**Kick-off: placement machine for labels and die-cut adhesive parts**

Electronics plants still stick barcode labels, tapes, foams and stiffeners onto circuit boards by hand. Our customer wants an in-line machine that takes these parts off their roll liner and places them. It will run the machines itself, two shifts a day, 300 days a year, with its own technicians. It pays for every repair, so wear parts must be ones a technician can buy and change. We plan 120 machines a year.

**Boards**
- 50 to 350 mm wide, up to 400 mm long and 1.6 mm thick, with components up to 30 mm tall on top.
- In transport, only the outer 5 mm along the two edges may carry the board.
- SMEMA line: board height 900 ± 20 mm.

**Parts**
- From 2 × 2 mm to 100 × 40 mm, a few grams each.
- Supplied on 0.2 mm liner up to 105 mm wide, in rolls of 125 mm on 25 mm cores.
- Four part types loaded at once.

**Performance**
- 4,000 parts an hour, placed within 0.05 mm at any angle.
- Each part pressed on with up to 30 N.

**Site**
- The body, with handles and hinges, fits a bay 1.45 m along the line and 1.85 m deep. The operator's screen and keyboard may stand out into the front aisle.
- At most 1,500 kg on the floor.
- Single-phase 230 V on a 20 A circuit, 1.5 kW in use; compressed air at 0.5 MPa.

**Use**
- Operators can reach the machine from the front and rear aisles. Neighbouring conveyors stand at both sides.
- Rolls, waste liner and whole feeders are changed without tools.
- A stop button in either aisle, or an opened operator cover, must cut motor power and release the air.

---

**Why two arms**

4,000 parts an hour leaves 0.9 s for each. A nozzle dips 62 mm to the liner and 50 mm to the board. At 0.5 m/s those strokes take 2 × (62 + 50)/500 = 0.45 s, and ramps and dwell bring that to about 0.8 s. One arm with four heads would have 0.1 s left for travel and vision, so it fails. Two arms with two heads each get 3.6 s for a pair of parts.

Two separate gantries side by side would need twice the bay. I put both arms on one pair of rails, one working from the front aisle and one from the rear. The rear half is the front half turned by 180°, so both arms, hoods and feeder banks share their pieces and spares.

Each nozzle must reach both its feeders, its upward camera and the whole board. The heads stand 100 mm apart. The camera is 220 mm left of centre, so the right head needs the carriage at −270 mm. The left head over a 105 mm liner on the right feeder needs +270 mm. X travel is therefore ±275 mm. Y travel is 600 mm, from 50 mm outside the pick line to 45 mm past the board's far edge.

**Stones, arms and drives**

A granite bed under everything, 1.3 × 1.3 × 0.2 m, would weigh about 950 kg and break the 1,500 kg limit. I use two granite beams, 1300 × 160 × 125 mm and 75 kg each, on four steel piers. Steel beams could be as stiff, but we would have to grind them after welding. The stones arrive ground, with a rib that sets the rail on one flank and the screw brackets on the other. With both arms at mid-span, 350 N bends a stone by FL³/48EI, about 4 µm over 860 mm.

The X beam is milled 6061, 70 × 120 mm, pocketed from behind to about 14.5 kg. In steel it would weigh about 42 kg. An 8 kg carriage bends it by 3 µm between the Y rails.

A complete arm moves about 35 kg, by estimate. Its 750 W servo and 20 mm lead screw give 2π × 2.39 × 0.9/0.02 = 675 N at rated torque, or 19 m/s² before the screw's own inertia is counted. Driving both ends would keep the arm squarer, but each stone has room beside its rail for only one screw. So the front arm is pushed from the right and the rear arm from the left. With the carriage at the far end, the yaw is at most 675 N × 0.63 m = 425 N·m. Blocks 116 mm apart on both rails take it with 1.8 kN each, or 5.5 kN at the servo's threefold peak, against a rating of 26.5 kN. The saddle dowels stand 70 mm apart to hold the beam square.

At 675 N the 11.1 kN screw lasts (11.1/0.675)³ million turns, or 89,000 km. That would be about ten years of two shifts at a mean 0.5 m/s, but nut preload shortens it, and the life with the maker's preload must be worked out before release. X has a 400 W servo and 359 N for the 8 kg carriage.

Each head has a 100 W servo with a brake, which lifts through a toothed belt: 2π × 0.32/0.06 = 33.5 N. A second servo turns a ball spline through 2:1 for 0.6 N·m. With both motors fixed to the carriage, only the slider and quill go up and down.

**Peeling a 2 mm label**

The liner turns round a hardened 420 stainless blade with a 0.3 mm nose radius. The label cannot follow that bend and slides onto a grooved, non-stick landing plate. The plate is 48 mm deep, enough for a 40 mm part. A fibre tip just behind its edge, 8 mm in from the side of the liner, is meant to see even a 2 mm part there and stop the feed.

A steel roller and a sprung rubber roller pull the liner; a felt pad keeps it taut ahead of the blade. The waste spool has room to 55 mm radius: π(55² − 20²)/0.2 = 41 m. A 125 mm roll with 0.1 mm labels on its liner holds 39 m.

Side plates at both ends of the guide rods would be stiffer, but the liner would then have to be threaded end first. I leave the rods and spool free at their outer ends, so there it is laid in sideways. Its end is still threaded under the felt, round the blade and through the nip.

**Carrying the board**

A 4 mm belt runs on each conveyor rail, and belt and flanges end 5 mm from the rail face. The rear rail rides on two shafts. Two lead screws 816 mm apart move it, tied by a toothed belt so that one motor drives both without racking. A guided air cylinder raises a table with magnetic pins that prop the board against the pressing force. The raised table stays 4 mm under the rear rail, so it suits every width.

**Making 120 a year**

The frame is 120 × 80 × 6 tube and a 25 mm deck in S235, welded and stress-relieved. Pier caps and seats are then milled in one setting, because welding moves them. The body's covers are 2 mm sheet, laser-cut and formed. Drive brackets, saddles and feeder plates are milled aluminium. Only the double-curved corner caps are moulded, since sheet cannot be rolled both ways at once. Rails, screws, servos, cameras, bearings and valves are catalogue items that the customer's technicians can order.

**Cables, assembly and service**

Each arm has a Y and an X drag chain of 70 mm radius, ten times the 7 mm motor cables, with a divider between power and signals. Computer, pump and air gear sit on a tray that slides out at the front. Mains gear stands on a plate behind the rear panel.

Frame and cabinet gear come first, then conveyor, cameras, feeders and stones. Each arm is built on a bench and lowered onto its saddles. The Y chains follow, then the walls are lowered over the stones, and roof, doors, panels, hoods and, last, the mouth covers go on.

The servo drives hang in boxes on the side doors, and hatches above give access to the Y screws. This keeps both aisles free for operators, but in a line the neighbouring conveyor must be rolled aside first. The buyer has yet to say whether it may be; if not, the drives and the access to the screws must move to the aisles.

**Against the memo**

- Board sizes: met. The rear rail moves in by 300 mm, from 350 to 50 mm, and the nozzles cover x = −325 to 225 and −225 to 325 mm.
- 30 mm components: met. The tightest place on the board's way is the side mouth, with 38 mm above it. A placing nozzle's 14 mm holder comes within 25 mm of the board, so a taller component must stand more than 7 mm from the nozzle's axis.
- 5 mm edge and 900 ± 20 mm: met. The feet wind out 20 to 60 mm for the height range.
- Four part types, 105 mm liner: met, with four feeders, each 144 mm wide inside. Peeling and sensing 2 mm parts is to be tested.
- Part sizes: to be tested on parts of 2 to 9 mm; by calculation they are held against weight and acceleration. The 9 mm suction pad cannot seal on a part smaller than itself, so the second head of each arm has a finer nozzle with a 1.8 mm tip and a 1.2 mm bore. The liner has 0.3 mm of play at each guide collar, so the bore reaches 0.6 + 0.3 = 0.9 mm from the middle of a 2 mm part, with 0.1 mm to spare. Whether the die-cutting and the feed's stop keep within that isn't shown; if not, the head camera must find the part before each pick. At 0.06 N/mm² of vacuum it holds π × 1.2²/4 × 0.06 = 0.068 N. A 9 × 9 × 1 mm steel stiffener of 0.64 g needs 0.00064 × (9.8 + 19/0.5) = 0.031 N, with the arm held to 19 m/s² and a friction of 0.5. A narrow strip over 1.4 g must be moved more slowly. As the stiffener is lifted off the landing plate, its weight of 0.006 N leaves at most 0.068 − 0.006 = 0.06 N to free its glue from the ridges; whether that is enough is to be tested. Whether 30 N through so small a tip marks a part is to be tested. Both nozzles fit every head's M5 thread, and two more of each must still be added to the parts list. How flat a 100 × 40 mm label hangs from one such pad is to be tested.
- 4,000 an hour: not yet met by the model's work cycle, and to be tested. The dips take 1.6 s of a pair's 3.6 s, which leaves 2.0 s for six moves and two pictures, and the arms must wait when both want the middle of the board. A part smaller than the suction pad goes only on a finer nozzle, so an arm with one of each that places more small parts than large ones makes some trips with a head empty. Board changes and stops for new rolls come on top: 39 m holds at most 975 parts of 40 mm, and each of the four feeders must give 1,000 an hour. Even without them the model's work cycle takes 4.55 s for a pair and 0.6 s for the way back, or about 2,800 parts an hour, so its moves must be shortened and the stops counted in.
- 0.05 mm: to be tested, after calibrating both arms on one target. Any angle: met, the heads turn ±180°.
- 30 N: 33.5 N by calculation; friction is to be tested.
- Bay: met, 1,317 mm over the door hinges and 1,664 mm over the hood handles. Screen and keyboard stand in the front aisle; the screen reaches 0.14 m past the right wall, and about 0.2 m when it is swivelled. A centred bay ends 0.08 m past that wall, so the buyer must be asked about the overhang.
- Mass: met at 1,300 kg.
- Power: 1.5 kW in use is an estimate, to be tested; 4.1 kW is connected, behind a 20 A breaker.
- Air at 0.5 MPa: met. The lift gives at least 0.8 × 0.5 × π(32² − 16²)/4 = 241 N, against 120 N from four nozzles and about 60 N of table.
- Tool-free changes: met for feeders, waste liner and rolls of any width. A thumb screw frees the roll, the spool pulls off, and a star knob and push-pull plug free the feeder. For a roll of another width the outer guide collar must move. A set screw there would need a hex key, so a knurled M4 thumb screw holds it.
- Wear parts: met for rails, screws, bearings, belts and pinch rollers, which are catalogue items. Peel blades, feed rollers, landing plates, belt guides, spool hubs and the finer nozzles are our own pieces, so we must stock them as spares.
- Stops: buttons at front and rear and the switches of both hoods and both mouth covers open a safety relay, which drops two contactors and an air dump valve. To be tested on each machine. Through the feeder mouth below each hood, 280 mm high, a hand could reach the moving heads. A steel cover therefore closes it in front, and a welded plate 5 mm under the reels closes it from below. The cover stands with two tabs in that plate, two magnets hold its top, and it tips out without tools. Its switch then cuts motor power and air; changing a roll thus stops both arms, which costs output.

One more limit: two 100 mm parts held crosswise on neighbouring heads would touch, so the first must be turned by 90° before the second is picked.

design.py (build123d, millimetres) builds the pieces and their assembly, and ends with product, the parts list, where each made piece names the folder of its shop programs. Part 1 of 6:

FILE: design.py
"""Twin-gantry vision placer for labels and die-cut adhesive parts.

The rear half is the front half turned by 180 degrees. Each piece is built about the origin of
its own assembly: machine, screw drive, beam, head, conveyor rail or feeder.
"""
import math
from collections import defaultdict
from functools import cache
from itertools import accumulate
from types import SimpleNamespace as Sizes

from build123d import *


UP, DOWN, LEFT, RIGHT, FRONT, BACK = (0, 0, 1), (0, 0, -1), (-1, 0, 0), (1, 0, 0), (0, -1, 0), (0, 1, 0)
ORIGIN, SIDES, HALVES = (0, 0, 0), (-1, 1), {"front": 0, "rear": 180}


def span(middle, size):
    return middle - size / 2, middle + size / 2


def row(pitch, count):
    return [(k - (count - 1) / 2) * pitch for k in range(count)]


def square(across_x, across_y, z=0):
    return [(i * across_x / 2, j * across_y / 2, z) for i in SIDES for j in SIDES]


def ring(d, angles, z=0):
    return [(d / 2 * math.cos(math.radians(a)), d / 2 * math.sin(math.radians(a)), z) for a in angles]


def moved(points, by):
    """The points shifted by a vector, or carried by a Location."""
    place = by if isinstance(by, Location) else Pos(by)
    return [tuple((place * Pos(p)).position) for p in points]


def inset(limits, by):
    return limits[0] + by, limits[1] - by


# Metric screws
PITCH = {3: 0.5, 4: 0.7, 5: 0.8, 6: 1, 8: 1.25, 10: 1.5, 12: 1.75, 16: 2}
CLEAR = {3: 3.4, 4: 4.5, 5: 5.5, 6: 6.6, 8: 9, 12: 13.5}
COUNTERBORE = {3: 6.5, 4: 8, 5: 10, 6: 11, 8: 14, 12: 20}
CAP_HEAD = {3: (5.5, 2.5), 4: (7, 3), 5: (8.5, 4), 6: (10, 5), 8: (13, 6), 12: (18, 10)}  # ISO 4762: head, key
BUTTON_HEAD = {3: (5.7, 2), 4: (7.6, 2.5), 5: (9.5, 3), 6: (10.5, 4)}  # ISO 7380: head, key
NUT, LOCK_NUT = (8, 4.7), (7, 5)  # ISO 4032 M5 and ISO 10511 M4: across flats, height
SUNK_HEAD = 2.24  # ISO 10642: the head's diameter, as a multiple of the thread's
SHOULDER = {6: (5, 9.5, 10, 4.5), 8: (6, 11, 13, 5.5)}  # ISO 7379, by the shoulder: thread and its length, head and its height
STUD, STUD_COLLAR, LUG = 14, (9, 2), (0.8, 18)  # M5 weld stud: length and weld collar; ring lug: thickness and reach
CLINCH_HOLE = 6.4  # for an M5 clinch nut
LEAD_IN, TIGHT, SLIP = 0.5, 0.015, 0.03  # chamfer at the mouth of each fit; grip of a pressed ring; play on a dowel
DOWEL_GRIP, FLAT = 0.02, 0.5  # a held dowel's hole is reamed so much smaller; depth of the flat under a set screw

# Body
HALF_W, HALF_D, ROOF_Z = 1290 / 2, 1590 / 2, 1438
BASE_Z, DECK_Z, SEAM = 110, 680, 4
SKIN, BEND = 2, 4  # sheet of the outer covers, and the outer radius of its bends
PILLAR_X, RECESS, EDGE_R, CROWN_R = 440, 200, 25, 100
CABINET_Y, INNER_W = HALF_D - RECESS, HALF_W - SKIN
LEG_X, GUSSET_Z, GUSSET_R = 515, (606, 656), (30, 18)
FOOT_D, FOOT_RIM, FOOT_CONE, FOOT_PLATE = 160, 14, (56, 50), (80, 15)
FOOT_STUD_Z = BASE_Z + 70  # the feet wind out by 60, for a board height of 900 +/- 20
FEET = [(s * x, y) for s in SIDES for x, y in ((566, -730), (496, -120), (566, 730))]

# Welded frame of 120 x 80 x 6 tube under a 25 mm deck
TUBE_W, TUBE_H, TUBE_WALL, DECK_T, FLOOR_T = 120, 80, 6, 25, 5
RAIL_X, RAIL_HALF, POSTS_Y = INNER_W - TUBE_W / 2, 770, (-730, -470, 470, 730)
CROSS_HALF, LOW_CROSS_Y, HIGH_CROSS_Y = INNER_W - TUBE_W, (-460, FEET[1][1], 460), (-400, 0, 400)
LOW_Z, HIGH_Z = BASE_Z + TUBE_H, DECK_Z - DECK_T - TUBE_H
FLOOR_Z, EAR_X, STUD_HOLE, VENT = LOW_Z + FLOOR_T, 455, 18, 5.5
PAD_Z, PAD_RIM, LIFT_Z = DECK_Z - 2, 8, DECK_Z - DECK_T - 1
SILL, SILL_SLOT = (540, 100), (50, 4)  # closes the cabinet underneath; the cooling air leaves by its slots
STONE_X, STONE_W, STONE_L, STONE_Z = 530, 160, 1300, (925, 1050)
PIER_Y, PIER, PIER_WALL, PIER_CAP, PIER_BOLTS = 430, 160, 10, (170, 18), 90
UPSTAND, UPSTAND_HALF = (12, 30), 750
WALL_SCREWS = [(HALF_W, y, DECK_Z + 17) for y in row(350, 5)]
HARNESS_HOLE, DECK_PORT, HARNESS_D = (480, 290), (60, -270), 64

# Lower panel with its locks and pulls
PANEL_X, PANEL_Z, PANEL_GAP, PANEL_LIP = 490, (150, 613), 4, 12
LOCK_X, LOCK_Z, PULL_Z, PULL, PULL_HOLE = 228, 573, 497, (112, 46), (102, 36)
LOCK_D, LOCK_FLATS, LOCK_GRIP, LOCK_REACH = 19, 16, 15, 52  # 19 mm double-D cam lock
LEDGE, LEDGE_SLOT, TAB = (28, 4), (70, (14.4, 18.6)), (69, 18, 10)  # strips that take the cams and the panel's tabs
LEDGE_Z = (PANEL_Z[0] - LEDGE[1], PANEL_Z[1] + 0.6)
CATCH, CATCH_SCREWS = (46, 20, 4), [(x, 23, 0) for x in span(0, 36)]  # a magnet keeps the unlocked panel upright

# Gas springs of hoods and doors: length fitted and right out, boss, and the shoulder of the pin
SPRING_SHUT, SPRING_L, SPRING_BOSS, SPRING_PIN = 250, 385, 16, 10

# Side doors, which carry the electrical boxes
DOOR_Y, DOOR_Z, DOOR_GAP = 385, (195, 570), 3
STAY_FOOT, STAY_ANGLE = (-100, 40), 75  # a gas spring from the bottom rail holds the door open, or past centre shut
DOOR_PULL = (-275, 425)
DOOR_HINGES_Z, DOOR_LOCK, KEEPER, DOOR_STOP = (260, 505), (-344, 480), (12, 24, 70), (4, 10, 20)
JAMB = (20, 40)  # the bar that carries a door's hinges
HINGE_L, HINGE_LEAF, HINGE_T, HINGE_RISE, HINGE_HOLES = 60, 30, 4, 7, (36, 18)
BOX_Y, BOX_Z, BOX_DEEP, BOX_T = (-205, 335), (LOW_Z + 2 * SPRING_BOSS + SPRING_PIN, 545), 70, 5
FAN, FAN_AT, FAN_HOLES = (120, 25), (-290, 295), 105
INLETS = {"Mains": (-380, 130, 20, 11), "Cable": (-320, 130, 16, 8)}  # glands for cord and air line under the rear panel: x, z, thread, bore
LINE_INLETS = [(x, *INLETS["Cable"][1:]) for x in (320, 356, 392)]  # the same gland for the two SMEMA leads and the network lead
GLANDS = [*INLETS.items(), *[("Cable", inlet) for inlet in LINE_INLETS]]

# Upper walls
WALL_Z = DECK_Z + SEAM / 2
CORNER_GAP, CORNER_ARC, CORNER_LIP, CORNER_LIP_R = 0.3, 89.6, 12, CROWN_R - SKIN - 0.12
BOARD_SLOT = (400, (825, 900))  # the conveyor's mouth in each side
PORTAL = (660, 1310)  # the opening through which the arms reach the stones
HATCH, HATCH_LAP = (860, (1075, 1370)), 24  # in each side, for the Y drive and its chain
HATCH_SCREWS = [(HALF_W, y, z) for y in row(280, 4) for z in inset(HATCH[1], -HATCH_LAP / 2)]
BUTTON_X, BUTTON_WINDOW, BUTTON_Z = 543, (82, (1052, 1325)), {"Blue": 1214, "White": 1150, "Green": 1086}
STOP_Z, STOP_RING, BUTTON_HOLE = 1283, 68, 22.3  # IEC 60947 22 mm holes
ISOLATOR, ISOLATOR_PLATE = (589, 779), 64
LAMP_AT, LAMP_D, LAMP_STEM, LAMP_Z = (537, -665), 48, 18, (44, 64, 182, 237, 315)  # tops of base, collar, stem, body and lens
LAMP_SCREWS = ring(40, (90, 210, 330))
CONSOLE_HOLE, CONSOLE_HOLE_D = (552, 902), 35

# Hoods and roof
HOOD_X, HOOD_Z, HOOD_LIP, HOOD_BAND = PILLAR_X - 2, 960, 20, 48
WINDOW_X, WINDOW_Z, WINDOW_R = 348, (1030, 1306), 55
WINDOW_TRIM = (7, 1.5)
PANE_T, PANE_LAP, STRIP_W = 5, 24, 20
PANE_STUDS = [(x, -HALF_D + SKIN, z) for x in row(270, 3) for z in inset(WINDOW_Z, -PANE_LAP / 2)]
HANDLE_Z, HANDLE_L, HANDLE_HOLES = 985, 230, 192
ROOF_Y, ROOF_GAP, ROOF_LIP = 493, 3, 32
ROOF_SCREWS = [(PILLAR_X, y, ROOF_Z - 19) for y in row(400, 3)]
HOOD_HINGES = [Pos(s * 395, -ROOF_Y - ROOF_GAP / 2, ROOF_Z) for s in SIDES]
SPRING_FOOT, SPRING_ANGLE, SPRING_X = (-575, ROOF_Z - 92), 219, PILLAR_X - SPRING_BOSS  # gas springs
HOOD_STOP, HOOD_STOP_Z, HOOD_SWITCH_Z, HOOD_STOP_HOLES = (15, 20, 44), 995, 1060, 26
HOOD_KEY, HOOD_KEY_Y = (7, 19, 60), HOOD_BAND - HALF_D - 9.5  # the switch's coded magnet

# The feeder mouth below each hood has a lift-out cover, and a floor under the reels
MOUTH_Z, MOUTH_SWITCH_Z, MOUTH_PULL_Z, MOUTH_LEDGE = (670, 952), 870, 900, 64
MOUTH_LEDGES = [Pos(s * (PILLAR_X - MOUTH_LEDGE / 2), -HALF_D, MOUTH_Z[1] + 0.6) for s in SIDES]

# Console
CONSOLE_X, CONSOLE_POST, CONSOLE_POST_Z = 588, (80, 50, 5), (734, 1060)
CONSOLE_ARM, CONSOLE_ARM_Z = (50, 100, 100), 795  # wide, long and high: it carries the monitor clear of the hood's sweep
CONSOLE_FLANGE, CONSOLE_DOUBLER = ((540, 618), 10, 150), ((PILLAR_X + 6, 618), 5, (690, 880))
CONSOLE_SCREWS = [(x, -HALF_D, z) for x in inset(CONSOLE_FLANGE[0], 11) for z in span(CONSOLE_ARM_Z, CONSOLE_FLANGE[2] - 20)]
TRAY_W, TRAY_DEEP, TRAY_T, SHELF_W, SHELF_Z, SHELF_LIP = 300, 272, 3, 370, 856, 12
TRAY_SCREWS = [(x, 0, z) for x in span(0, 42) for z in (766, 801)]
TRAY_HOLE, TRAY_HOLE_D = (82, 825), 38
MONITOR, MONITOR_BEZEL, MONITOR_LEAN, MONITOR_AT = (392, 292), 16, 9, (-105, 1080)
SWIVEL, SWIVEL_ARM, VESA = 45, (30, 14), 75  # friction swivel on a VESA 75 face
KEYBOARD, KEYBOARD_Y, KEY, MOUSE, MOUSE_Y, PAD = (332, 146), -190, 19, (70, 110, 37), -175, (230, 215, 3)

# Bought drive parts, to their makers' standard sizes
SERVO_750 = Sizes(watts=750, torque=2.39, flange=80, plate=8, long=125, pilot=(70, 3), pcd=90, m=6, angles=(45, 135, 225, 315), shaft=(19, 35), grams=2700)
SERVO_400 = Sizes(watts=400, torque=1.27, flange=60, plate=7, long=105, pilot=(50, 3), pcd=70, m=5, angles=(45, 135, 225, 315), shaft=(14, 30), grams=1300)
SERVO_R = Sizes(watts=100, torque=0.32, flange=40, plate=5, long=80, pilot=(30, 2.5), pcd=46, m=4, angles=(45, 225), shaft=(8, 25), grams=450)
SERVO_Z = Sizes(**{**vars(SERVO_R), "long": 110, "grams": 640})  # with its holding brake
RAIL_25 = Sizes(size="25", wide=23, high=22, waist=16.6, pitch=60, m=6, sink=9, top=40, gap=5.5, block=(84, 48, 58), holes=(35, 35), deep=8, kn=26.5, grams=(3.21, 510))
RAIL_15 = Sizes(size="15", wide=15, high=15, waist=11, pitch=60, m=4, sink=5.3, top=28, gap=4.3, block=(61.4, 34, 39.4), holes=(26, 26), deep=5, kn=11.4, grams=(1.45, 180))
RAIL_12 = Sizes(size="miniature 12", wide=12, high=8, waist=10, pitch=25, m=3, sink=4.5, top=13, gap=3, block=(34.7, 27, 21.7), holes=(15, 20), deep=3.5, kn=2.84, grams=(0.65, 34))
CHAIN, CHAIN_INSIDE, CHAIN_R, CHAIN_TAB = (74, 23, 30), (63, 17), 70, (22, 44)  # drag chain: wide, high, link; its end tab and the tab's two holes
BUMPER, SWITCH = (25, 25), (30, 14, 9)
OVERTRAVEL, TRIP = 15, 3  # past its range an axis trips a limit switch, and can brake from 1 m/s before its bumpers touch

# Screw drives: z runs along the screw from its fixed shoulder, y up from the face that carries the bearings
Y_DRIVE = Sizes(name="Y", d=20, lead=20, thread=750, pair=(15, 32, 18), free=(15, 32, 9), groove=14.3, numbers=("7002", "6002"), end=(12, 20), kn=11.1,
                nut=(39, 47), flange=(62, 46, 10), pcd=50, nut_m=5, servo=SERVO_750, coupling=(40, 4, 12), height=42, top=54, wide=88, floor=14, motor_wall=12, passage=50,
                base=(8, 60), cap=(46, 35), housing=(76, 50, 31, 28), housing_screws=(8, 56), support=(88, 22, 54))
X_DRIVE = Sizes(name="X", d=16, lead=20, thread=690, pair=(12, 28, 16), free=(10, 26, 8), groove=9.6, numbers=("7001", "6000"), end=(10, 15), kn=7.1,
                nut=(32, 42), flange=(53, 38, 10), pcd=42, nut_m=4, servo=SERVO_400, coupling=(32, 3, 10), height=32, top=32, wide=64, floor=10, motor_wall=10, passage=38,
                base=(5, 48), cap=(40, 30), housing=(56, 40, 21, 22), housing_screws=(6, 44), support=(64, 19, 44))
PRELOAD, CAP_T, SUPPORT_T, HOUSING_SCREWS_Z = 0.4, 6, 16, 25  # the bearing pair stands proud, so that its retainer clamps it

# Y axis
Y_RAIL_X, Y_RAIL_L, Y_RIB = 480, 1290, 4  # the rail bears on one flank of a ground rib, the screw's brackets on the other
BEAM_Y, Y_TRAVEL = -410, (-50, 550)  # the face of the front beam as it stands, and its 600 mm of travel
Y_SCREW_AT = (566, BEAM_Y + Y_TRAVEL[1] + OVERTRAVEL + BUMPER[1], STONE_Z[1] + Y_DRIVE.height)
SADDLE_X, SADDLE_L, SADDLE_T, SADDLE_Y, SADDLE_WING, BUFFER = (-65, 38), 200, 30, -48, (-92, 44), (19, 55)  # x runs outward from the rail
SADDLE_BLOCKS = span(0, SADDLE_L - RAIL_25.block[0])
BEAM_BOLTS, SADDLE_DOWELS = [(x, y) for x in (-80, 26) for y in span(0, 22)], (-62, 8)  # wide apart, for the beam is pushed at one end
Y_STOP, Y_STOP_Z = (60, 15), (960, 1122)
Y_STOP_BOLTS = [(x, 0, STONE_Z[1] - 25) for x in span(0, 30)]
Y_TRAY_X, Y_TRAY_Z, Y_TRAY, Y_TRAY_POSTS = 570, 1252, (84, 25), (-630, 450)
Y_CHAIN = Sizes(name="Y", links=21, fixed=-205, moving=BEAM_Y - 55)

# X beam, about the middle of its face
BEAM_X, BEAM_DEEP, BEAM_HIGH, BEAM_RIB = (-Y_RAIL_X - SADDLE_X[1], 605), 70, 120, 3
BEAM_CHANNEL = ((-X_DRIVE.wide / 2, X_DRIVE.wide / 2 + 2), 26)
BEAM_Z = STONE_Z[1] + RAIL_25.top + SADDLE_T + BEAM_HIGH / 2
BEAM_POCKETS, BEAM_POCKET = row(130, 6), (120, 96, 30)
X_RAIL_Z, X_RAIL_L, X_SCREW_AT = 48, 810, (405, X_DRIVE.height - BEAM_CHANNEL[1], 0)
CARRIAGE_X, X_TRAVEL, X_BLOCKS = 85, 275, 70
X_TRAY_X, X_TRAY_Z, X_TRAY_W, X_CHAIN_Y = (-375, 400), -40, 96, -126
X_TRAY_SCREWS = [(x, -BEAM_DEEP, -54) for x in row(230, 4)]
X_CHAIN = Sizes(name="X", links=20, fixed=0, moving=CARRIAGE_X + 18)
RISER_X, RISER_T = (478, 524), 4
RISER_SCREWS = [(490, y, BEAM_HIGH / 2) for y in (-50, -20)]

# Carriage and heads, about the middle of the plate's front face
PLATE_W, PLATE_T, PLATE_Z, SHELF_T, SHELF_X, SHELF_Y = 200, 12, (-183, 125), 12, (-128, 128), 68
HEADS, NOZZLE_Y, NOZZLE_Z, Z_TRAVEL = (-50, 50), 40, 912 - BEAM_Z, 65
Z_RAIL_L, Z_RAIL_Z, Z_BLOCK_Z, SLIDER_T, SLIDER_ARM = 125, -117.5, -95, 7, (14, 32)
Z_BELT_X, Z_MOTOR_Z, Z_BELT_C, Z_PULLEY_Y = 30, 95, 262.5, -6
R_BELT_C, SMALL_PULLEY, R_PULLEY, BELT_PITCH, BELT, PULLEY_L = 50, 20, 40, 3, (9, 1.3), 19  # HTD 3M
BELT_TOOTH, BELT_CLAMP_T = (2.1, 1.2), 4
R_SLIDE, R_NUT_SINK = (-4, 1.5), 7  # the R motor slides in to take its belt, and out to tighten it; its nuts lie captive in slots
SPLINE, SPLINE_NUT, SPLINE_RING, SPLINE_PCD = 8, 16, (26, 40, 5), 33
QUILL_BEARINGS, HOLDER, NOZZLE_L, PAD_GROOVE = (6, 15, 10), (14, 25), 22, (4.2, (2, 4))
FINE_TIP = (1.8, 1.2)  # outside and bore of the nozzle for small parts
CAMERA_HOLES, X_BUMPER_Z = 40, -78  # the camera stands midway between the heads; the bumpers meet the saddles
NUT_HOUSING_X = 40
VALVES, VALVE, VALVE_HOLES = (-45, 15), (15, 28, 52), 40
HEAD_BOARD, HEAD_BOARD_AT, SPACER = (64, 46), (29, 97), 8
CARRIAGE_ARM_X, CARRIAGE_ARM_Z = (10, 50), (68, X_TRAY_Z + 2 * CHAIN_R)
CONNECTOR_X, CONNECTOR_Y, CONNECTOR_H = (20, 92), (-PLATE_T, 16), 22
COVER_Y, COVER_Z, COVER_T, COVER_SCREWS_Z = 60, -45, 1.5, (-22, 66)

# Steppers and guided air cylinders, to their makers' standard sizes
NEMA_17 = Sizes(side=42.3, long=48, pitch=31, pilot=(22, 2), shaft=(5, 24), torque=0.55, grams=370)
NEMA_23 = Sizes(side=56.4, long=56, pitch=47.14, pilot=(38.1, 1.6), shaft=(8, 0), torque=1.2, grams=720)
LIFT = Sizes(bore=32, stroke=50, body=(100, 48, 87), rods=(16, 72), plate=12, foot=(132, 10), m=6, holes=60, grams=1600)
PUSHER = Sizes(bore=10, stroke=10, body=(36, 18, 30), rods=(6, 22), plate=8, foot=(56, 4), m=4, holes=24, grams=70)
ROD_OUT, BAR = 2, 0.5  # a plate's gap with its rods right in; air at 0.5 N/mm2

# Conveyor: a rail is built about its guiding face, with the board toward +y
BELT_Z, BOARD, BOARD_PLAY, NARROWEST = 860, (400, 350, 1.6), 0.5, 50
RAIL_Y, WEB_L, WEB_T, WEB_Z = (BOARD[1] + BOARD_PLAY) / 2, 1280, 10, (BELT_Z - 45, BELT_Z)
CONVEYOR_L = 1284  # over the belts, which reach the walls' mouths; the rails end 3 short of the walls
FLAT_BELT, BOARD_EDGE = (4, 1), 5  # IPC-SMEMA-9851: all that carries the board stays within its free edge
WHEEL_R, WHEEL_X, WHEEL_Z, IDLER_R, FLANGE = 20, 605, 837, 5, (0.7, 0.6)
END_IDLERS = [(x, BELT_Z - FLAT_BELT[1] - IDLER_R) for x in span(0, CONVEYOR_L - 2 * (IDLER_R + FLAT_BELT[1]))]  # 18 from a like neighbour's
SNUB_IDLER = (577, 839)  # wraps the belt round its wheel
BELT_STRETCH = 0.06  # the elastic belt is this much shorter than its way, and needs no tensioner
BELT_GUIDE, GUIDE_STRIP, STRIP_LEAD = (1160, BOARD_EDGE, 8), (424, 3), (16, 3.5)
BELT_GUIDE_SCREWS = [(x, 0, BELT_Z - FLAT_BELT[1] - BELT_GUIDE[2] / 2) for x in row(220, 6)]
STRIP_X, STRIP_SCREWS = row(GUIDE_STRIP[0] + 4, 3), [(x, -WEB_T / 2, BELT_Z) for x in row(180, 3)]
SENSORS_X, SENSOR, SENSOR_Z = (-540, 160, 540), (26, 20, 12), BELT_Z - 27  # entry, stop and exit
STOPPER_D, STOPPER_Y, STOPPER_Z = 12, 25, BELT_Z - 82
STOPPER_X = (BOARD[0] + STOPPER_D) / 2 + 0.2
STOPPER_SCREWS = [(x, -WEB_T, WEB_Z[0] + 12) for x in span(STOPPER_X, 30)]
CLAMP_Z, CLAMP_BLADE, CLAMP_STROKE = BELT_Z - 16, (GUIDE_STRIP[0], 2), 3

STAND_X, STAND_W, STAND_T, STAND_Y, STAND_TOP = 408, 70, 15, (-RAIL_Y - WEB_T, 230), BELT_Z - 15
BASE_T, BASE_DOWELS = 15, [(0, y, PAD_Z) for y in (-110, 170)]
BASE_Y, BASE_TOP = inset(STAND_Y, -STAND_T - 5), PAD_Z + BASE_T
SHAFT_D, SHAFT_Z, SHAFT_IN, LEAD_Z, LEAD_SCREW, WIDTH_PULLEY = 16, 725, 10, 775, (12, 4), 48
BEARING_608, CARRIER, STOP_COLLAR = (8, 22, 7), (60, 30, 704), (SHAFT_D, 34, 13)
BUSH = Sizes(bore=SHAFT_D, d=28, long=31, flange=(48, 6), pcd=38)
LEAD_NUT = Sizes(bore=LEAD_SCREW[0], d=22, long=25, flange=(44, 6), pcd=34)
RAIL_SCREWS = [(x, 0, WEB_Z[0] + 15) for x in span(0, 40)]
STAND_SCREWS = [(x, 0, BASE_TOP) for x in span(0, 44)]
BASE_BOLTS = square(50, 280, BASE_TOP)
WIDTH_SWITCH = (-23, RAIL_Y + WEB_T + 8, BASE_TOP)
TENSIONER, TENSIONER_W, TENSIONER_SLOT = (350, STAND_Y[0] - STAND_T - 7, 706), 36, (-3, 22)  # the idler slides up to free the belt
TENSIONER_SCREWS = [(x, TENSIONER[1] + 22, DECK_Z) for x in span(TENSIONER[0], 20)]

# Lift table and upward cameras
TABLE, PIN_BASE, MAGNET, PINS = (340, 300, 6), (24, 15), (12, 5), square(220, 180)
TABLE_Z = LIFT_Z + LIFT.body[2] + ROD_OUT + LIFT.plate
UP_CAMERA, CAMERA_STAND = (-220, -290, 800), (60, 30, 3)
CAMERA_STAND_SCREWS = [(-2 * CAMERA_STAND[1] + 10, y, DECK_Z) for y in span(0, 36)]

# Feeders, about the left face of the side plate; (y, z) as they stand in the front half
FEEDERS = {"wide": Sizes(x=-146, axle_z=745, axle=("Reel axle", 140), roll=(125, 56)),
           "narrow": Sizes(x=127, axle_z=765, axle=("Long reel axle", 174), roll=(70, 17))}
FEEDER_T, FEEDER_W, LINER_X, LINER_T, WIDEST = 12, 168, 40, 0.2, 105
SEAT_X, SEAT_Y, SEAT_Z = 325, (-588, -372), PAD_Z + FEEDER_T
SEAT_BOLTS = [(x, y, SEAT_Z) for x in span(0, 2 * SEAT_X - 26) for y in inset(SEAT_Y, 20)]
SHOE_Y, SHOE_Z, SHOE_PINS, SHOE_KNOB = (-585, -340), SEAT_Z + FEEDER_T, [(84, -520), (84, -440)], (124, -562)
SHOE_SCREWS = [(x, y, SHOE_Z) for x, front in zip(inset((0, FEEDER_W), FEEDER_T / 2), (-550, -390)) for y in (front, -352)]
SIDE_FRONT, CHEEK_FRONT, FEEDER_SOCKET = (-610, 826), -401, (-40, -555, SEAT_Z)  # the short cheek leaves rods and spool free at their outer ends
REEL_Y, AXLE_D, REEL_DISC, REEL_COLLAR, CORE_D = -695, 12, (140, 3), (36, 12), 25
BRAKE_FELT, FELT_SQUEEZE = 3, 0.2  # a washer between the outer collar and its disc brakes the roll
REEL_ARM_Y, REEL_ARM_Z, REEL_ARM_SCREWS = (-715, -562), (722, 788), [(2 * FEEDER_T, -573, z) for z in (735, 775)]
ROD_D, PEEL_Z, GUIDE_COLLAR = 10, 850, (10, 20, 9)
GUIDE_RODS = [(-575, 807), (-550, 787), (-462, PEEL_Z - ROD_D / 2)]
ROLLER, ROLLER_D, PINCH_D, PINCH_SQUEEZE = (-385, 770), 30, 22, 0.15
PINCH = (ROLLER[0], ROLLER[1] - (ROLLER_D + PINCH_D) / 2 + PINCH_SQUEEZE)
# The pinch roller rides in a sprung yoke, whose tongue is pressed down to open the nip
PIVOT, PIVOT_SPACER, YOKE_X, YOKE_Y, YOKE_Z, YOKE_T = (-355, 738), (10.2, 16, 3), (15.5, 152.5), (-398, -344), (722, 753), 2
TONGUE_X, TONGUE_Y, TONGUE_LIP = 200, (-425, -405), 709.5
NIP_SPRING, NIP_SPRING_AT = Sizes(wire=1, outer=10, active_coils=8, free_length=36, fitted_length=27), (FEEDER_W / 2, -412)
# The waste spool pulls off its hub, and has room all round for the liner of a whole roll
WINDING_R, SPOOL_D, SPOOL_BORE, SPOOL_L, SPOOL_SLOT = 55, 40, 22, 110, (14, 17)
SPOOL, SPOOL_AXLE, SPOOL_PIN = (-480, SHOE_Z + WINDING_R + 2), (8, 40), (2.5, 8)
HUB_FLANGE, HUB_END, HUB_RING, HUB_GROOVE = (31, 36), 76, (18.5, 2), span(44, 2.65)
CORD, CORD_X, CORD_R = 3, 28, 12.5  # the round belt that turns the spool
BLADE_Y, BLADE_T, BLADE_LAND, BLADE_ANGLE, BLADE_HOLE, BLADE_BAR_Y = (-420, -351), 2, 0.6, 20, 5.2, (-410, -375)
BLADE_NOSE = BLADE_LAND / 2  # the liner slides round this polished radius
# A sprung felt pad drags on the web, so that the liner is taut round the peel edge
DRAG_PAD, DRAG_T, DRAG_POST = (WIDEST + 2, 50, 2), 1.5, (6, 16)
DRAG_Z = PEEL_Z + LINER_T + DRAG_PAD[2]
DRAG_SPRING = Sizes(wire=0.5, outer=8, active_coils=6, free_length=25, fitted_length=round(PEEL_Z + DRAG_POST[1] - DRAG_Z - DRAG_T, 1))
LANDING_Y, GROOVE = (-350, -302), (1, 0.8)  # pitch and width of the plate's V grooves
FIBRE_AT, FIBRE_TIP, FIBRE_GAP, FIBRE_THREAD, LANDING_TOE = (48, LANDING_Y[0] + 1.1), 0.5, 0.5, (3, 4), (1.2, 7)
FEEDER_BOARD, FEEDER_BOARD_AT, FEEDER_COVER = (70, 50), (-572, 765), (86, 70, 24, 14)
FEEDER_PLUGS = {"machine": (-16, -20), "motor": (30, 2), "encoder": (-17, 20), "fibre sensor": (-3, 20)}  # on the board
GROMMET = (6, 12, 15, 1.5)  # bore, hole, rim and its thickness, in the feeder's cover

# Electrical gear, by its x and its width, length and height. It is wired on the bench: on a tray that slides in behind the front panel,
# and on a plate that stands behind the rear panel
EAR, PLUG, GEAR_T = (12, 3.5), (8, 22), 3  # a case's fixing ears; how far its plug stands out, and how high it lies; the sheet that carries it
TRAY_GEAR = {"Computer": (-240, (330, 340, 175)), "Valve island": (0, (80, 110, 60)), "Dump valve": (95, (50, 80, 95)),
             "Air service unit": (180, (60, 90, 150)), "Vacuum pump": (320, (130, 250, 170))}
PLATE_GEAR = {"Mains filter": (390, (60, 110, 45)), "Power supply 24 V": (-25, (115, 215, 50)), "Power supply 12 V": (-135, (82, 99, 30)),
              "Stepper driver": (-243, (110, 160, 40)), "Input-output unit": (-360, (100, 150, 45))}
RAIL_GEAR = {"Circuit breaker": (325, (36, 85, 70)), "First contactor": (280, (45, 80, 85)), "Safety relay": (243, (23, 100, 110)),
             "Second contactor": (206, (45, 80, 85)), "Branch breakers": (144, (72, 85, 70)), "Fuse terminals": (75, (60, 80, 60))}
GEAR = {**TRAY_GEAR, **PLATE_GEAR, **RAIL_GEAR}
GEAR_TRAY, GEAR_TRAY_Z, GEAR_LIP_Z, PLUGS_Y = (850, -90), FLOOR_Z + 15, 158, -470
MOUNT, MOUNT_Y, MOUNT_WINDOW, PLUGS_Z = (880, 608), HIGH_CROSS_Y[-1] + TUBE_W / 2, (810, (220, 285)), 330
LOW_FACE, GEAR_HOLE, GEAR_SCREWS = LOW_CROSS_Y[-1] + TUBE_W / 2, 7.5, (800, 40)  # the screws' spacing along and across a cross rail
DIN_RAIL, DIN_RAIL_X, DIN_RAIL_Z = (35, 7.5, 27, 1), (38, 352), 395  # top-hat rail to EN 60715
DRIVE_Z = 405
DOOR_GEAR = [("Servo drive 750 W", 280, (70, 160, 135)), ("Servo drive 400 W", 205, (45, 160, 135)),
             *[("Servo drive 100 W", 45 + y, (42, 160, 135)) for y in row(60, 4)[::-1]], ("Drive fuses", -100, (45, 160, 50)), ("Terminal row", -160, (45, 160, 50))]

# Earth points: place, the way that the stud or screw stands, and the way that its lug points
EARTH = {name: Location(Plane(at, x_dir=lug, z_dir=way)) for name, at, way, lug in (
    ("mains", (495, 173, FLOOR_Z), UP, LEFT), ("frame to door", (450, 370, FLOOR_Z), UP, RIGHT), ("door", (HALF_W - 45, 290, BOX_Z[1]), UP, BACK),
    ("frame to panel", (490, -380, FLOOR_Z), UP, FRONT), ("panel", (430, SKIN - CABINET_Y, 300), BACK, DOWN),
    ("deck to wall", (500, -680, DECK_Z), UP, LEFT), ("wall to deck", (PILLAR_X + SKIN, -680, 740), RIGHT, DOWN),
    ("wall to roof", (PILLAR_X, -380, 1350), LEFT, UP), ("roof", (360, -440, ROOF_Z - SKIN), DOWN, BACK),
    ("wall to tray", (PILLAR_X + SKIN, 350, 1350), RIGHT, DOWN), ("tray", (Y_TRAY_X, 410, Y_TRAY_Z + SKIN), UP, FRONT),
    ("wall to hood", (PILLAR_X, -520, 1350), LEFT, UP), ("hood", (350, -590, ROOF_Z - SKIN), DOWN, BACK))}
TAPPED_EARTH = {"mains": 1, "frame to door": 2, "frame to panel": 2, "deck to wall": 2}  # plate is tapped and sheet takes a weld stud; in how many halves
# The slack of the strap to each cover that opens: a loop from the fixed lug, step by step
STRAP_LOOPS = {"door": [(17, 0, 0), (0, 60, 0), (30, 0, 0), (0, -45, 0), (0, 0, 40)], "panel": [(0, -150, 0), (0, 0, -78), (-60, -20, 0), (0, 0, 80)],
               "hood": [(0, 0, 15), (-150, 0, 0), (0, 0, 35), (20, 0, 0)]}

# Cable ways
LOOM_Z, WINDOW_LEVEL, WALL_GAP_X, AIR, EARTH_WIRE = 535, 255, 626, "#2f7fd0 plastic", "#9bbf1e plastic"
# Diameter, and place across the chain: a tenth of play for each cable and a fifth for the tube, with a divider between power and signals
CHAIN_LANES = {"X motor": (7, -27.5), "Z motor 1": (7, -19.8), "R motor 1": (7, -12.1), "Z motor 2": (7, -4.4), "R motor 2": (7, 3.3),
               "head signals": (5, 12), "head camera": (4, 17), "limit switches": (3, 21.5), "vacuum": (6, 27.5)}
CHAIN_DIVIDER = (8.2, 1.4)
# Each motor's drive in the door's row, and its lane in the loop at the door's hinge
MOTOR_LEADS = {"Y motor": (0, -6), "X motor": (1, -14), "Z motor 1": (2, 11), "R motor 1": (3, 18), "Z motor 2": (4, 25), "R motor 2": (5, 32)}
CYLINDER_LINES = [(4, "Valve island", -4.5, AIR), (4, "Valve island", 4.5, AIR), (3, "Input-output unit", 0, "black rubber")]  # out, back, and the end sensors


# ---------------------------------------------------------------- features
def facing(point, way):
    """A place at the point whose z axis points that way; x stays x where it can."""
    return Location(Plane(origin=point, x_dir=BACK if abs(way[0]) > 0.9 else RIGHT, z_dir=way))


def across(way, at=0):
    """The sketch plane square to "x" (y, z), "y" (x, z) or "z" (x, y), with the way in which it is extruded."""
    return {"x": (Plane.YZ.offset(at), RIGHT), "y": (Plane.XZ.offset(-at), BACK), "z": (Plane.XY.offset(at), UP)}[way]


def outline(corners):
    """A sketch through corners (u, v) or (u, v, radius)."""
    with BuildSketch(mode=Mode.PRIVATE) as sketch:
        with BuildLine():
            Polyline(*[c[:2] for c in corners], close=True)
        make_face()
        for u, v, radius in [c for c in corners if len(c) > 2 and c[2]]:
            fillet(sketch.vertices().sort_by_distance((u, v, 0))[0], radius)
    return sketch.sketch


def rounded(us, vs, radius=0):
    return [(us[0], vs[0], radius), (us[1], vs[0], radius), (us[1], vs[1], radius), (us[0], vs[1], radius)]


def folded(path, thickness):
    """The section of a sheet whose one face follows the path, the metal to its left. A third number is that bend's inner radius."""
    ways = [(Vector(b[:2]) - Vector(a[:2])).normalized() for a, b in zip(path, path[1:])]
    near, far = [], []
    for corner, before, after in zip(path, [ways[0], *ways], [*ways, ways[-1]]):
        turn, inner = before.cross(after).Z, corner[2] if len(corner) > 2 else thickness
        mitre = (before + after) * (thickness / (1 + before.dot(after)))
        radii = (0, 0) if abs(turn) < 1e-6 else (inner + thickness, inner) if turn > 0 else (inner, inner + thickness)
        near.append((*corner[:2], radii[0]))
        far.append((corner[0] - mitre.Y, corner[1] + mitre.X, radii[1]))
    return near + far[::-1]


def prism(axis, limits, corners, mode=Mode.ADD):
    """Extrudes an outline along "x", "y" or "z" between two limits."""
    plane, way = across(axis, min(limits))
    extrude(plane * outline(corners), amount=abs(limits[1] - limits[0]), dir=way, mode=mode)


def block(xs, ys, zs, mode=Mode.ADD):
    with Locations(tuple(sum(s) / 2 for s in (xs, ys, zs))):
        Box(*(abs(s[1] - s[0]) for s in (xs, ys, zs)), mode=mode)


def turned(profile, mode=Mode.ADD):
    """Revolves a profile (radius, z) about z."""
    revolve(Plane.XZ * outline(profile), axis=Axis.Z, mode=mode)


def boss(points, way, d, length):
    with Locations(*[facing(p, way) for p in points]):
        Cylinder(d / 2, length, align=(Align.CENTER, Align.CENTER, Align.MIN))


def hexagon(zs, flats, mode=Mode.ADD):
    prism("z", zs, [p[:2] for p in ring(flats / math.cos(math.pi / 6), range(0, 360, 60))], mode)


def drill(points, way, d, depth):
    """Holes into the face that looks that way."""
    with Locations(*[facing(p, way) for p in points]):
        Cylinder(d / 2, depth, align=(Align.CENTER, Align.CENTER, Align.MAX), mode=Mode.SUBTRACT)


def tap(points, way, m, depth):
    """Blind threads, drilled three pitches deeper."""
    drill(points, way, m, depth)
    drill(points, way, round(m - PITCH[m], 1), depth + 3 * PITCH[m])


def counterbore(points, way, m, sink, depth):
    drill(points, way, CLEAR[m], depth)
    drill(points, way, COUNTERBORE[m], sink)


def countersink(points, way, m, depth):
    drill(points, way, CLEAR[m], depth)
    with Locations(*[facing(p, way) for p in points]):
        Cone(m / 2, SUNK_HEAD * m / 2, (SUNK_HEAD - 1) * m / 2, align=(Align.CENTER, Align.CENTER, Align.MAX), mode=Mode.SUBTRACT)


def seat(points, way, d, depth):
    """H7 bores with a lead-in."""
    drill(points, way, d, depth)
    with Locations(*[facing(p, way) for p in points]):
        Cone(d / 2 - LEAD_IN, d / 2 + LEAD_IN, 2 * LEAD_IN, align=(Align.CENTER, Align.CENTER, Align.MAX), mode=Mode.SUBTRACT)


def slot(point, way, wide, long, depth, turn=0):
    with BuildSketch(mode=Mode.PRIVATE) as sketch:
        SlotOverall(long, wide, rotation=turn)
    extrude(facing(point, way) * sketch.sketch, amount=-depth, mode=Mode.SUBTRACT)


def dowel_slot(point, way, d, depth, turn=0):
    """For the second dowel of a pair: close across, free toward the first."""
    slot(point, way, d + SLIP, d + 2, depth, turn)


def flat(r, zs):
    block(span(0, 2 * r), (r - FLAT, r), zs, Mode.SUBTRACT)


def hub_screw(d, bore, z, m):
    """Where the head of the screw bears that draws a slit hub shut."""
    return (d + bore) / 4, m, z


def hub_thread(d, bore, z, m):
    return threads([(hub_screw(d, bore, z, m)[0], -0.5, z)], BACK, m, 2.5 * m)


def slit_hub(d, bore, zs, m):
    x, _, z = hub_screw(d, bore, sum(zs) / 2, m)
    block((0, d / 2), span(0, 1), zs, Mode.SUBTRACT)
    drill([(x, d / 2, z)], BACK, CAP_HEAD[m][0] + 0.5, d / 2 - m)
    drill([(x, m, z)], BACK, CLEAR[m], m)
    drill([(x, 0, z)], BACK, m, d / 2)


def tube(axis, limits, us, vs, wall):
    """Hollow section to EN 10219, corners of twice the wall."""
    prism(axis, limits, rounded(us, vs, 2 * wall))
    prism(axis, limits, rounded((us[0] + wall, us[1] - wall), (vs[0] + wall, vs[1] - wall), wall), Mode.SUBTRACT)


# ---------------------------------------------------------------- fasteners
def make_cap_screw(m, length):
    head, key = CAP_HEAD[m]
    with BuildPart() as screw:
        turned([(0, -length), (0.4 * m, -length), (m / 2, 0.1 * m - length), (m / 2, 0), (head / 2, 0), (head / 2, m), (0, m)])
        hexagon((0.45 * m, m), key, Mode.SUBTRACT)
    return screw.part


def make_button_screw(m, length):
    head, key = BUTTON_HEAD[m]
    with BuildPart() as screw:
        turned([(0, -length), (0.4 * m, -length), (m / 2, 0.1 * m - length), (m / 2, 0), (head / 2, 0), (head / 2, 0.1 * m),
                (0.43 * head, 0.25 * m), (0.42 * m, 0.55 * m), (0, 0.55 * m)])
        hexagon((0.2 * m, 0.55 * m), key, Mode.SUBTRACT)
    return screw.part


def make_sunk_screw(m, length):
    head = SUNK_HEAD * m / 2
    with BuildPart() as screw:
        turned([(0, -length), (0.4 * m, -length), (m / 2, 0.1 * m - length), (m / 2, m / 2 - head), (head, 0), (0, 0)])
        hexagon((-0.44 * m, 0), BUTTON_HEAD[m][1], Mode.SUBTRACT)
    return screw.part


def make_shoulder_screw(d, length):
    m, thread, head, high = SHOULDER[d]
    with BuildPart() as screw:
        turned([(0, -thread), (0.4 * m, -thread), (m / 2, 0.1 * m - thread), (m / 2, 0), (d / 2, 0), (d / 2, length), (head / 2, length), (head / 2, length + high), (0, length + high)])
        hexagon((length + 0.4 * high, length + high), d / 2, Mode.SUBTRACT)
    return screw.part


def make_set_screw(m, length):
    with BuildPart() as screw:
        turned([(0, -length), (0.38 * m, -length), (m / 2, 0.12 * m - length), (m / 2, 0), (0, 0)])
        hexagon((-m / 2, 0), m / 2, Mode.SUBTRACT)
    return screw.part


def make_nut(m, size):
    with BuildPart() as nut:
        hexagon((0, size[1]), size[0])
        Hole(m / 2)
    return nut.part


def make_weld_stud():
    d, high = STUD_COLLAR
    with BuildPart() as stud:
        turned([(0, 0), (d / 2, 0), (d / 2, high), (2.5, high), (2.5, STUD), (0, STUD)])
    return stud.part


def make_ring_lug():
    thick, reach = LUG
    with BuildPart() as lug:
        prism("z", (0, thick), rounded((-5, reach - 8), span(0, 10), 4.9))
        boss([(7, 0, 3)], RIGHT, 5.6, reach - 7)
        Hole(2.65)
    return lug.part


def make_clinch_nut():
    with BuildPart() as nut:
        turned([(2.5, -0.9), (CLINCH_HOLE / 2, -0.9), (CLINCH_HOLE / 2, 0), (4.35, 0), (4.35, 2), (2.5, 2)])
    return nut.part


def make_dowel(d, length):
    with BuildPart() as pin:
        boss([ORIGIN], UP, d, length)
        chamfer(pin.edges().filter_by(GeomType.CIRCLE), d / 10)
    return pin.part


def make_sleeve(bore, d, length):
    with BuildPart() as sleeve:
        boss([ORIGIN], UP, d, length)
        Hole(bore / 2)
    return sleeve.part


def coil(s):
    return make_sleeve(s.outer - 2 * s.wire, s.outer, s.fitted_length)


# ---------------------------------------------------------------- frame
def make_top_rail():
    with BuildPart() as rail:
        tube("y", span(0, 2 * RAIL_HALF), span(0, TUBE_W), span(0, TUBE_H), TUBE_WALL)
    return rail.part


def make_bottom_rail():
    with BuildPart() as rail:
        add(make_top_rail())
        drill([(x - RAIL_X, y, -TUBE_H / 2) for x, y in (FEET[3], FEET[5])], DOWN, STUD_HOLE, TUBE_WALL)
    return rail.part


def cross_tube():
    with BuildPart(mode=Mode.PRIVATE) as rail:
        tube("x", span(0, 2 * CROSS_HALF), span(0, TUBE_W), span(0, TUBE_H), TUBE_WALL)
        drill([(s * FEET[4][0], 0, -TUBE_H / 2) for s in SIDES], DOWN, STUD_HOLE, TUBE_WALL)
    return rail.part


def make_cross_rail():
    with BuildPart() as rail:
        add(cross_tube())
        drill([(x, TUBE_W / 2, z) for x, z, _ in square(*GEAR_SCREWS)], BACK, 6, TUBE_WALL)
    return rail.part


def make_lift_rail():
    top = LIFT_Z - HIGH_Z - TUBE_H / 2
    with BuildPart() as rail:
        add(cross_tube())
        prism("z", (top, TUBE_H / 2), rounded(span(0, LIFT.foot[0] + 10), span(0, LIFT.body[1] + 10), 10), Mode.SUBTRACT)
        drill(cylinder_feet(LIFT, top), UP, LIFT.m, TUBE_WALL)
    return rail.part


def make_post():
    with BuildPart() as post:
        tube("z", (0, HIGH_Z - LOW_Z), span(0, TUBE_W), span(0, TUBE_H), TUBE_WALL)
        drill([(-TUBE_W / 2, 0, (HIGH_Z - LOW_Z) / 2)], LEFT, VENT, TUBE_WALL)
    return post.part


def make_foot_plate():
    size, thickness = FOOT_PLATE
    with BuildPart() as plate:
        prism("z", (-thickness, 0), rounded(span(0, size), span(0, size), 8))
        drill([ORIGIN], UP, 16, thickness)
    return plate.part


def deck_plate():
    edge, tip = CABINET_Y - SKIN, HALF_D - SKIN
    half = [(-INNER_W, -tip, EDGE_R - SKIN), (-EAR_X, -tip), (-EAR_X, -edge), (EAR_X, -edge), (EAR_X, -tip), (INNER_W, -tip, EDGE_R - SKIN)]
    with BuildPart(mode=Mode.PRIVATE) as deck:
        prism("z", (-DECK_T, 0), half + [(-c[0], -c[1], *c[2:]) for c in half])
        for d, points in DECK_HOLES:
            drill([(*p[:2], 0) for p in points], UP, d, DECK_T)
        prism("z", (-DECK_T, 0), rounded(span(0, LIFT.foot[0] + 16), span(0, LIFT.body[1] + 16), 13), Mode.SUBTRACT)  # the lift cylinder stands on the rail below
    return deck.part


def make_deck():
    with BuildPart() as deck:
        add(deck_plate())
        for s in SIDES:  # seats for the conveyor's bases and the feeders
            prism("z", (PAD_Z - DECK_Z, 0), rounded(span(s * STAND_X, STAND_W + 2 * PAD_RIM), inset(BASE_Y, -PAD_RIM), 12), Mode.SUBTRACT)
            prism("z", (PAD_Z - DECK_Z, 0), rounded(span(0, 2 * (SEAT_X + PAD_RIM)), (s * (SEAT_Y[0] - 3 * PAD_RIM), s * (SEAT_Y[1] + PAD_RIM)), 12), Mode.SUBTRACT)
            seat(moved(BASE_DOWELS, (s * STAND_X, 0, -DECK_Z)), UP, 6 - DOWEL_GRIP, 14)
    return deck.part


def earth_holes(z):
    return [p for name, count in TAPPED_EARTH.items() for p in both_halves([tuple(EARTH[name].position)])[:count] if round(p[2]) == z]


def make_floor_plate():
    end, post, lap = LOW_CROSS_Y[-1] + TUBE_H / 2, POSTS_Y[2] - TUBE_H / 2 - 1, CROSS_HALF + 2 * TUBE_WALL
    half = [(CROSS_HALF - 1, -end, 5), (CROSS_HALF - 1, -post), (lap, -post, 5), (lap, post, 5), (CROSS_HALF - 1, post), (CROSS_HALF - 1, end, 5)]
    with BuildPart() as plate:
        prism("z", (0, FLOOR_T), half + [(-c[0], -c[1], *c[2:]) for c in half])
        drill(moved(earth_holes(FLOOR_Z), (0, 0, -LOW_Z)), UP, 5, FLOOR_T)
    return plate.part


def make_sill():
    with BuildPart() as sill:
        prism("z", (-SKIN, 0), rounded(span(0, 2 * SILL[0]), (0, SILL[1]), 3))
        with BuildSketch():
            with Locations((0, SILL[1] / 2 - 10)), GridLocations(SILL_SLOT[0] + 10, 3 * SILL_SLOT[1], 10, 4):
                SlotOverall(*SILL_SLOT)
        extrude(amount=-SKIN, mode=Mode.SUBTRACT)
    return sill.part


def make_pier():
    height = STONE_Z[0] - PIER_CAP[1] - DECK_Z
    with BuildPart() as pier:
        tube("z", (0, height), span(0, PIER), span(0, PIER), PIER_WALL)
    return pier.part


def make_pier_cap():
    size, thickness = PIER_CAP
    with BuildPart() as cap:
        prism("z", (-thickness, 0), rounded(span(0, size), span(0, size), 20))
        drill([(0, y, 0) for y in span(0, PIER_BOLTS)], UP, 12, thickness)
    return cap.part


def make_upstand():
    with BuildPart() as bar:
        block((-UPSTAND[0], 0), span(0, 2 * UPSTAND_HALF), (0, UPSTAND[1]))
        drill(moved(WALL_SCREWS, (-HALF_W, 0, -DECK_Z)), RIGHT, 5, UPSTAND[0])
    return bar.part


def make_foot_base():
    with BuildPart() as base:
        turned([(0, 0), (FOOT_D / 2, 0, 4), (FOOT_D / 2, FOOT_RIM, 4), (FOOT_CONE[0] / 2, FOOT_CONE[1], 3), (0, FOOT_CONE[1])])
        drill([(0, 0, FOOT_CONE[1])], UP, 24, 20)
    return base.part


def make_foot_stud():
    top = FOOT_CONE[1]
    with BuildPart() as stud:
        turned([(0, top - 20), (12, top - 20), (12, top), (22, top), (17, top + 11, 6), (8, top + 13), (8, FOOT_STUD_Z), (0, FOOT_STUD_Z)])
        hexagon((top + 13, top + 21), 17)
    return stud.part


def make_foot_nut():
    with BuildPart() as nut:
        hexagon((0, 8), 24)
        Hole(8)
    return nut.part


# ---------------------------------------------------------------- cabinet
def gusset_line():
    return [(PILLAR_X, DECK_Z - SEAM / 2), (PILLAR_X, GUSSET_Z[1], GUSSET_R[1]), (LEG_X, GUSSET_Z[0], GUSSET_R[0]), (LEG_X, BASE_Z)]


def make_right_leg_skin():
    top, knee, hip, toe = gusset_line()
    with BuildPart() as skin:
        prism("z", (toe[1], top[1]), folded([(PILLAR_X, -HALF_D), (HALF_W, -HALF_D, EDGE_R - SKIN), (HALF_W, -CABINET_Y)], SKIN))
        prism("y", (-HALF_D, SKIN - HALF_D), [top, (*knee[:2], knee[2] + SKIN), hip, toe, (0, toe[1]), (0, top[1])], Mode.SUBTRACT)
    return skin.part


def make_left_leg_skin():
    with BuildPart() as skin:
        mirror(make_right_leg_skin(), Plane.YZ)
    return skin.part


def make_leg_cheek():
    with BuildPart() as cheek:
        prism("y", span(0, RECESS - SKIN), folded(gusset_line(), SKIN))
    return cheek.part


def make_front_fascia():
    ys, shoulder = (-CABINET_Y, SKIN - CABINET_Y), DECK_Z - DECK_T
    half = [(CROSS_HALF, BASE_Z), (CROSS_HALF, shoulder), (EAR_X, shoulder), (EAR_X, DECK_Z)]
    with BuildPart() as fascia:
        prism("y", ys, half + [(-x, z) for x, z in half[::-1]])
        prism("y", ys, rounded(span(0, 2 * (PANEL_X + PANEL_GAP)), (PANEL_Z[0] - PANEL_GAP / 2, PANEL_Z[1] + PANEL_GAP), 6), Mode.SUBTRACT)
    return fascia.part


def make_rear_fascia():
    with BuildPart() as fascia:
        add(make_front_fascia())
        for _, (x, z, m, _) in GLANDS:
            drill([(x, -CABINET_Y, z)], FRONT, m + 0.2, SKIN)
    return fascia.part

def make_panel_ledge():
    with BuildPart() as ledge:
        block(span(0, 2 * (LOCK_X + LEDGE_SLOT[0])), (SKIN, SKIN + LEDGE[0]), (0, LEDGE[1]))
        for s in SIDES:
            block(span(s * LOCK_X, LEDGE_SLOT[0]), LEDGE_SLOT[1], (0, LEDGE[1]), Mode.SUBTRACT)
        drill(CATCH_SCREWS, DOWN, 3, LEDGE[1])
    return ledge.part


def make_catch_housing():
    """Hangs under the upper ledge, behind the panel's lip."""
    wide, high, ear = CATCH
    with BuildPart() as housing:
        block(span(0, wide), (PANEL_LIP + 4, SKIN + LEDGE[0]), (-ear, 0))
        block(span(0, wide - 20), (PANEL_LIP + 4, SKIN + LEDGE[0]), (-high, 0))
        add(make_catch_magnet(), mode=Mode.SUBTRACT)
        drill(CATCH_SCREWS, UP, CLEAR[3], ear)
    return housing.part


def make_catch_magnet():
    """Its poles reach under the panel's lip to the skin."""
    wide, high, ear = CATCH
    with BuildPart() as magnet:
        block(span(0, wide - 24), (SKIN, LEDGE[0]), (2 - high, -ear - 3))
    return magnet.part


def lock_hole(place):
    with BuildSketch(mode=Mode.PRIVATE) as hole:
        Circle(LOCK_D / 2 + 0.1)
        Rectangle(2 * LOCK_D, LOCK_FLATS + 0.2, mode=Mode.INTERSECT)
    extrude(place * hole.sketch, amount=-SKIN, mode=Mode.SUBTRACT)


PANEL_LOCKS = [facing((s * LOCK_X, 0, LOCK_Z), FRONT) * Rot(0, 0, 90) for s in SIDES]
DOOR_LOCK_PLACE = facing((0, *DOOR_LOCK), RIGHT) * Rot(0, 0, 180)


def make_lower_panel():
    low, high = PANEL_Z
    xs = span(0, 2 * PANEL_X)
    with BuildPart() as panel:
        prism("z", inset(PANEL_Z, BEND), folded([(-PANEL_X, PANEL_LIP), (-PANEL_X, 0), (PANEL_X, 0), (PANEL_X, PANEL_LIP)], SKIN))
        prism("x", inset(xs, BEND), folded([(PANEL_LIP, high), (0, high), (0, low), (PANEL_LIP, low)], SKIN))
        for s in SIDES:
            prism("x", span(s * LOCK_X, TAB[0]), folded([(BEND, low), (TAB[1] - SKIN, low), (TAB[1] - SKIN, low - TAB[2])], SKIN))
            prism("y", (0, SKIN), rounded(span(s * LOCK_X, PULL_HOLE[0]), span(PULL_Z, PULL_HOLE[1]), 3), Mode.SUBTRACT)
        for place in PANEL_LOCKS:
            lock_hole(place)
    return panel.part


def make_mouth_floor():
    """Closes the feeder mouth from below; the cover's tabs stand in its slots."""
    with BuildPart() as plate:
        block(span(0, 2 * PILLAR_X), (SKIN, RECESS), (-SKIN, 0))
        for s in SIDES:
            block(span(s * LOCK_X, LEDGE_SLOT[0]), LEDGE_SLOT[1], (-SKIN, 0), Mode.SUBTRACT)
    return plate.part


def make_mouth_ledge():
    with BuildPart() as ledge:
        block(span(0, MOUTH_LEDGE), (SKIN, SKIN + LEDGE[0]), (0, LEDGE[1]))
        drill(CATCH_SCREWS, DOWN, 3, LEDGE[1])
    return ledge.part


def make_mouth_keeper():
    """Hangs under its ledge and reaches forward below the cover's lip, to the cover's magnet."""
    (wide, high, ear), front, back, face = CATCH, PANEL_LIP + 4, SKIN + LEDGE[0], SKIN + MAGNET[1]
    with BuildPart() as keeper:
        block(span(0, wide), (front, back), (-ear, 0))
        prism("x", span(0, wide - 20), [(front, 0), (back, 0), (back, -high), (face, -high), (face, -ear - 3), (front, -ear - 3)])
        drill(CATCH_SCREWS, UP, CLEAR[3], ear)
    return keeper.part


def make_mouth_cover():
    """Its right lip is deeper where it carries the switch's magnet."""
    low, high = MOUTH_Z
    with BuildPart() as cover:
        prism("z", inset(MOUTH_Z, BEND), folded([(-HOOD_X, PANEL_LIP), (-HOOD_X, 0), (HOOD_X, 0), (HOOD_X, PANEL_LIP)], SKIN))
        prism("x", span(0, 2 * (HOOD_X - BEND)), folded([(PANEL_LIP, high), (0, high), (0, low), (PANEL_LIP, low)], SKIN))
        prism("x", (HOOD_X - SKIN, HOOD_X), rounded((BEND, HOOD_BAND), span(MOUTH_SWITCH_Z, HOOD_KEY[2] + 4)))
        for s in SIDES:
            prism("x", span(s * LOCK_X, TAB[0]), folded([(BEND, low), (TAB[1] - SKIN, low), (TAB[1] - SKIN, low - TAB[2])], SKIN))
            prism("y", (0, SKIN), rounded(span(s * LOCK_X, PULL_HOLE[0]), span(MOUTH_PULL_Z, PULL_HOLE[1]), 3), Mode.SUBTRACT)
    return cover.part


def make_flush_pull():
    wide, high = PULL_HOLE[0] - 0.4, PULL_HOLE[1] - 0.4
    with BuildPart() as pull:
        prism("y", (-3, 0), rounded(span(0, PULL[0]), span(0, PULL[1]), 8))
        fillet(pull.edges().group_by(Axis.Y)[0], 2)
        prism("y", (0, 20), rounded(span(0, wide), span(0, high), 3))
        for s in SIDES:  # barbs
            prism("x", span(0, 16), [(SKIN + 0.1, s * (high / 2 - 0.5)), (SKIN + 0.1, s * (high / 2 + 0.7)), (7, s * (high / 2 - 0.5))])
        prism("x", span(0, wide - 5), [(-3, 1.5 - high / 2), (8, 1.5 - high / 2, 8), (18, 0, 8), (18, high / 2 - 1.5), (1, high / 2 - 1.5), (1, 9), (-3, 9)], Mode.SUBTRACT)
    return pull.part


def make_lock_barrel():
    with BuildPart() as barrel:
        drill_z = 0.3 - LOCK_GRIP
        boss([(0, 0, drill_z)], UP, LOCK_D, -drill_z)
        block(span(0, LOCK_D), span(0, LOCK_FLATS), (drill_z, 0), Mode.INTERSECT)
        turned([(0, 0), (13, 0), (13, 1.5), (11, 3), (0, 3)])
        Hole(6.55)
    return barrel.part


def make_lock_nut():
    with BuildPart() as nut:
        hexagon((-SKIN - 3, -SKIN), 22)
        drill([ORIGIN], UP, LOCK_D, 10)
    return nut.part


def make_lock_cam():
    with BuildPart() as cam:
        boss([(0, 0, -LOCK_GRIP)], UP, 13, LOCK_GRIP + 2.5)
        prism("z", (-LOCK_GRIP - 2, -LOCK_GRIP), rounded((-8, LOCK_REACH), span(0, 16), 5))
        hexagon((-LOCK_GRIP - 5.5, -LOCK_GRIP - 2), 8)
        block(span(0, 7.8), span(0, 2.3), (-8, 3), Mode.SUBTRACT)  # keyway
    return cam.part


def hinge_holes(side):
    """In the hinge's own frame: its pin along x, the leaves on z = 0, the moving leaf toward -y."""
    return [(x, side * HINGE_HOLES[1], 0) for x in span(0, HINGE_HOLES[0])]


DOOR_HINGES = [Pos(0, DOOR_Y + DOOR_GAP / 2, z) * Rot(0, 90, 0) for z in DOOR_HINGES_Z]


def door_hinge_holes(side, x=0):
    return moved([p for h in DOOR_HINGES for p in moved(hinge_holes(side), h)], (x, 0, 0))


def make_door_jamb():
    post = POSTS_Y[2] - TUBE_H / 2
    with BuildPart() as jamb:
        block((-SKIN - JAMB[0], -SKIN), (post - JAMB[1], post), (LOW_Z, HIGH_Z))
        tap(door_hinge_holes(1, -SKIN), RIGHT, 5, 13)
    return jamb.part


def make_side_sheet():
    with BuildPart() as sheet:
        block((-SKIN, 0), span(0, 2 * CABINET_Y), (BASE_Z, DECK_Z - SEAM / 2))
        prism("x", (-SKIN, 0), rounded(span(0, 2 * (DOOR_Y + DOOR_GAP)), inset(DOOR_Z, -DOOR_GAP), 4), Mode.SUBTRACT)
        drill(door_hinge_holes(1), RIGHT, CLEAR[5], SKIN)
    return sheet.part


def make_door_keeper():
    with BuildPart() as keeper:
        block((-SKIN - KEEPER[0], -SKIN), (-KEEPER[1], 0), span(0, KEEPER[2]))
    return keeper.part


def make_door_stop():
    thick, lap, high = DOOR_STOP
    with BuildPart() as stop:
        prism("x", (-SKIN - KEEPER[0] - thick, -SKIN - KEEPER[0]), rounded((2 - KEEPER[1], lap), (KEEPER[2] / 2 - high, KEEPER[2] / 2), 2))
    return stop.part


def fan_holes():
    return moved(square(FAN_HOLES, FAN_HOLES), facing((0, *FAN_AT), RIGHT))
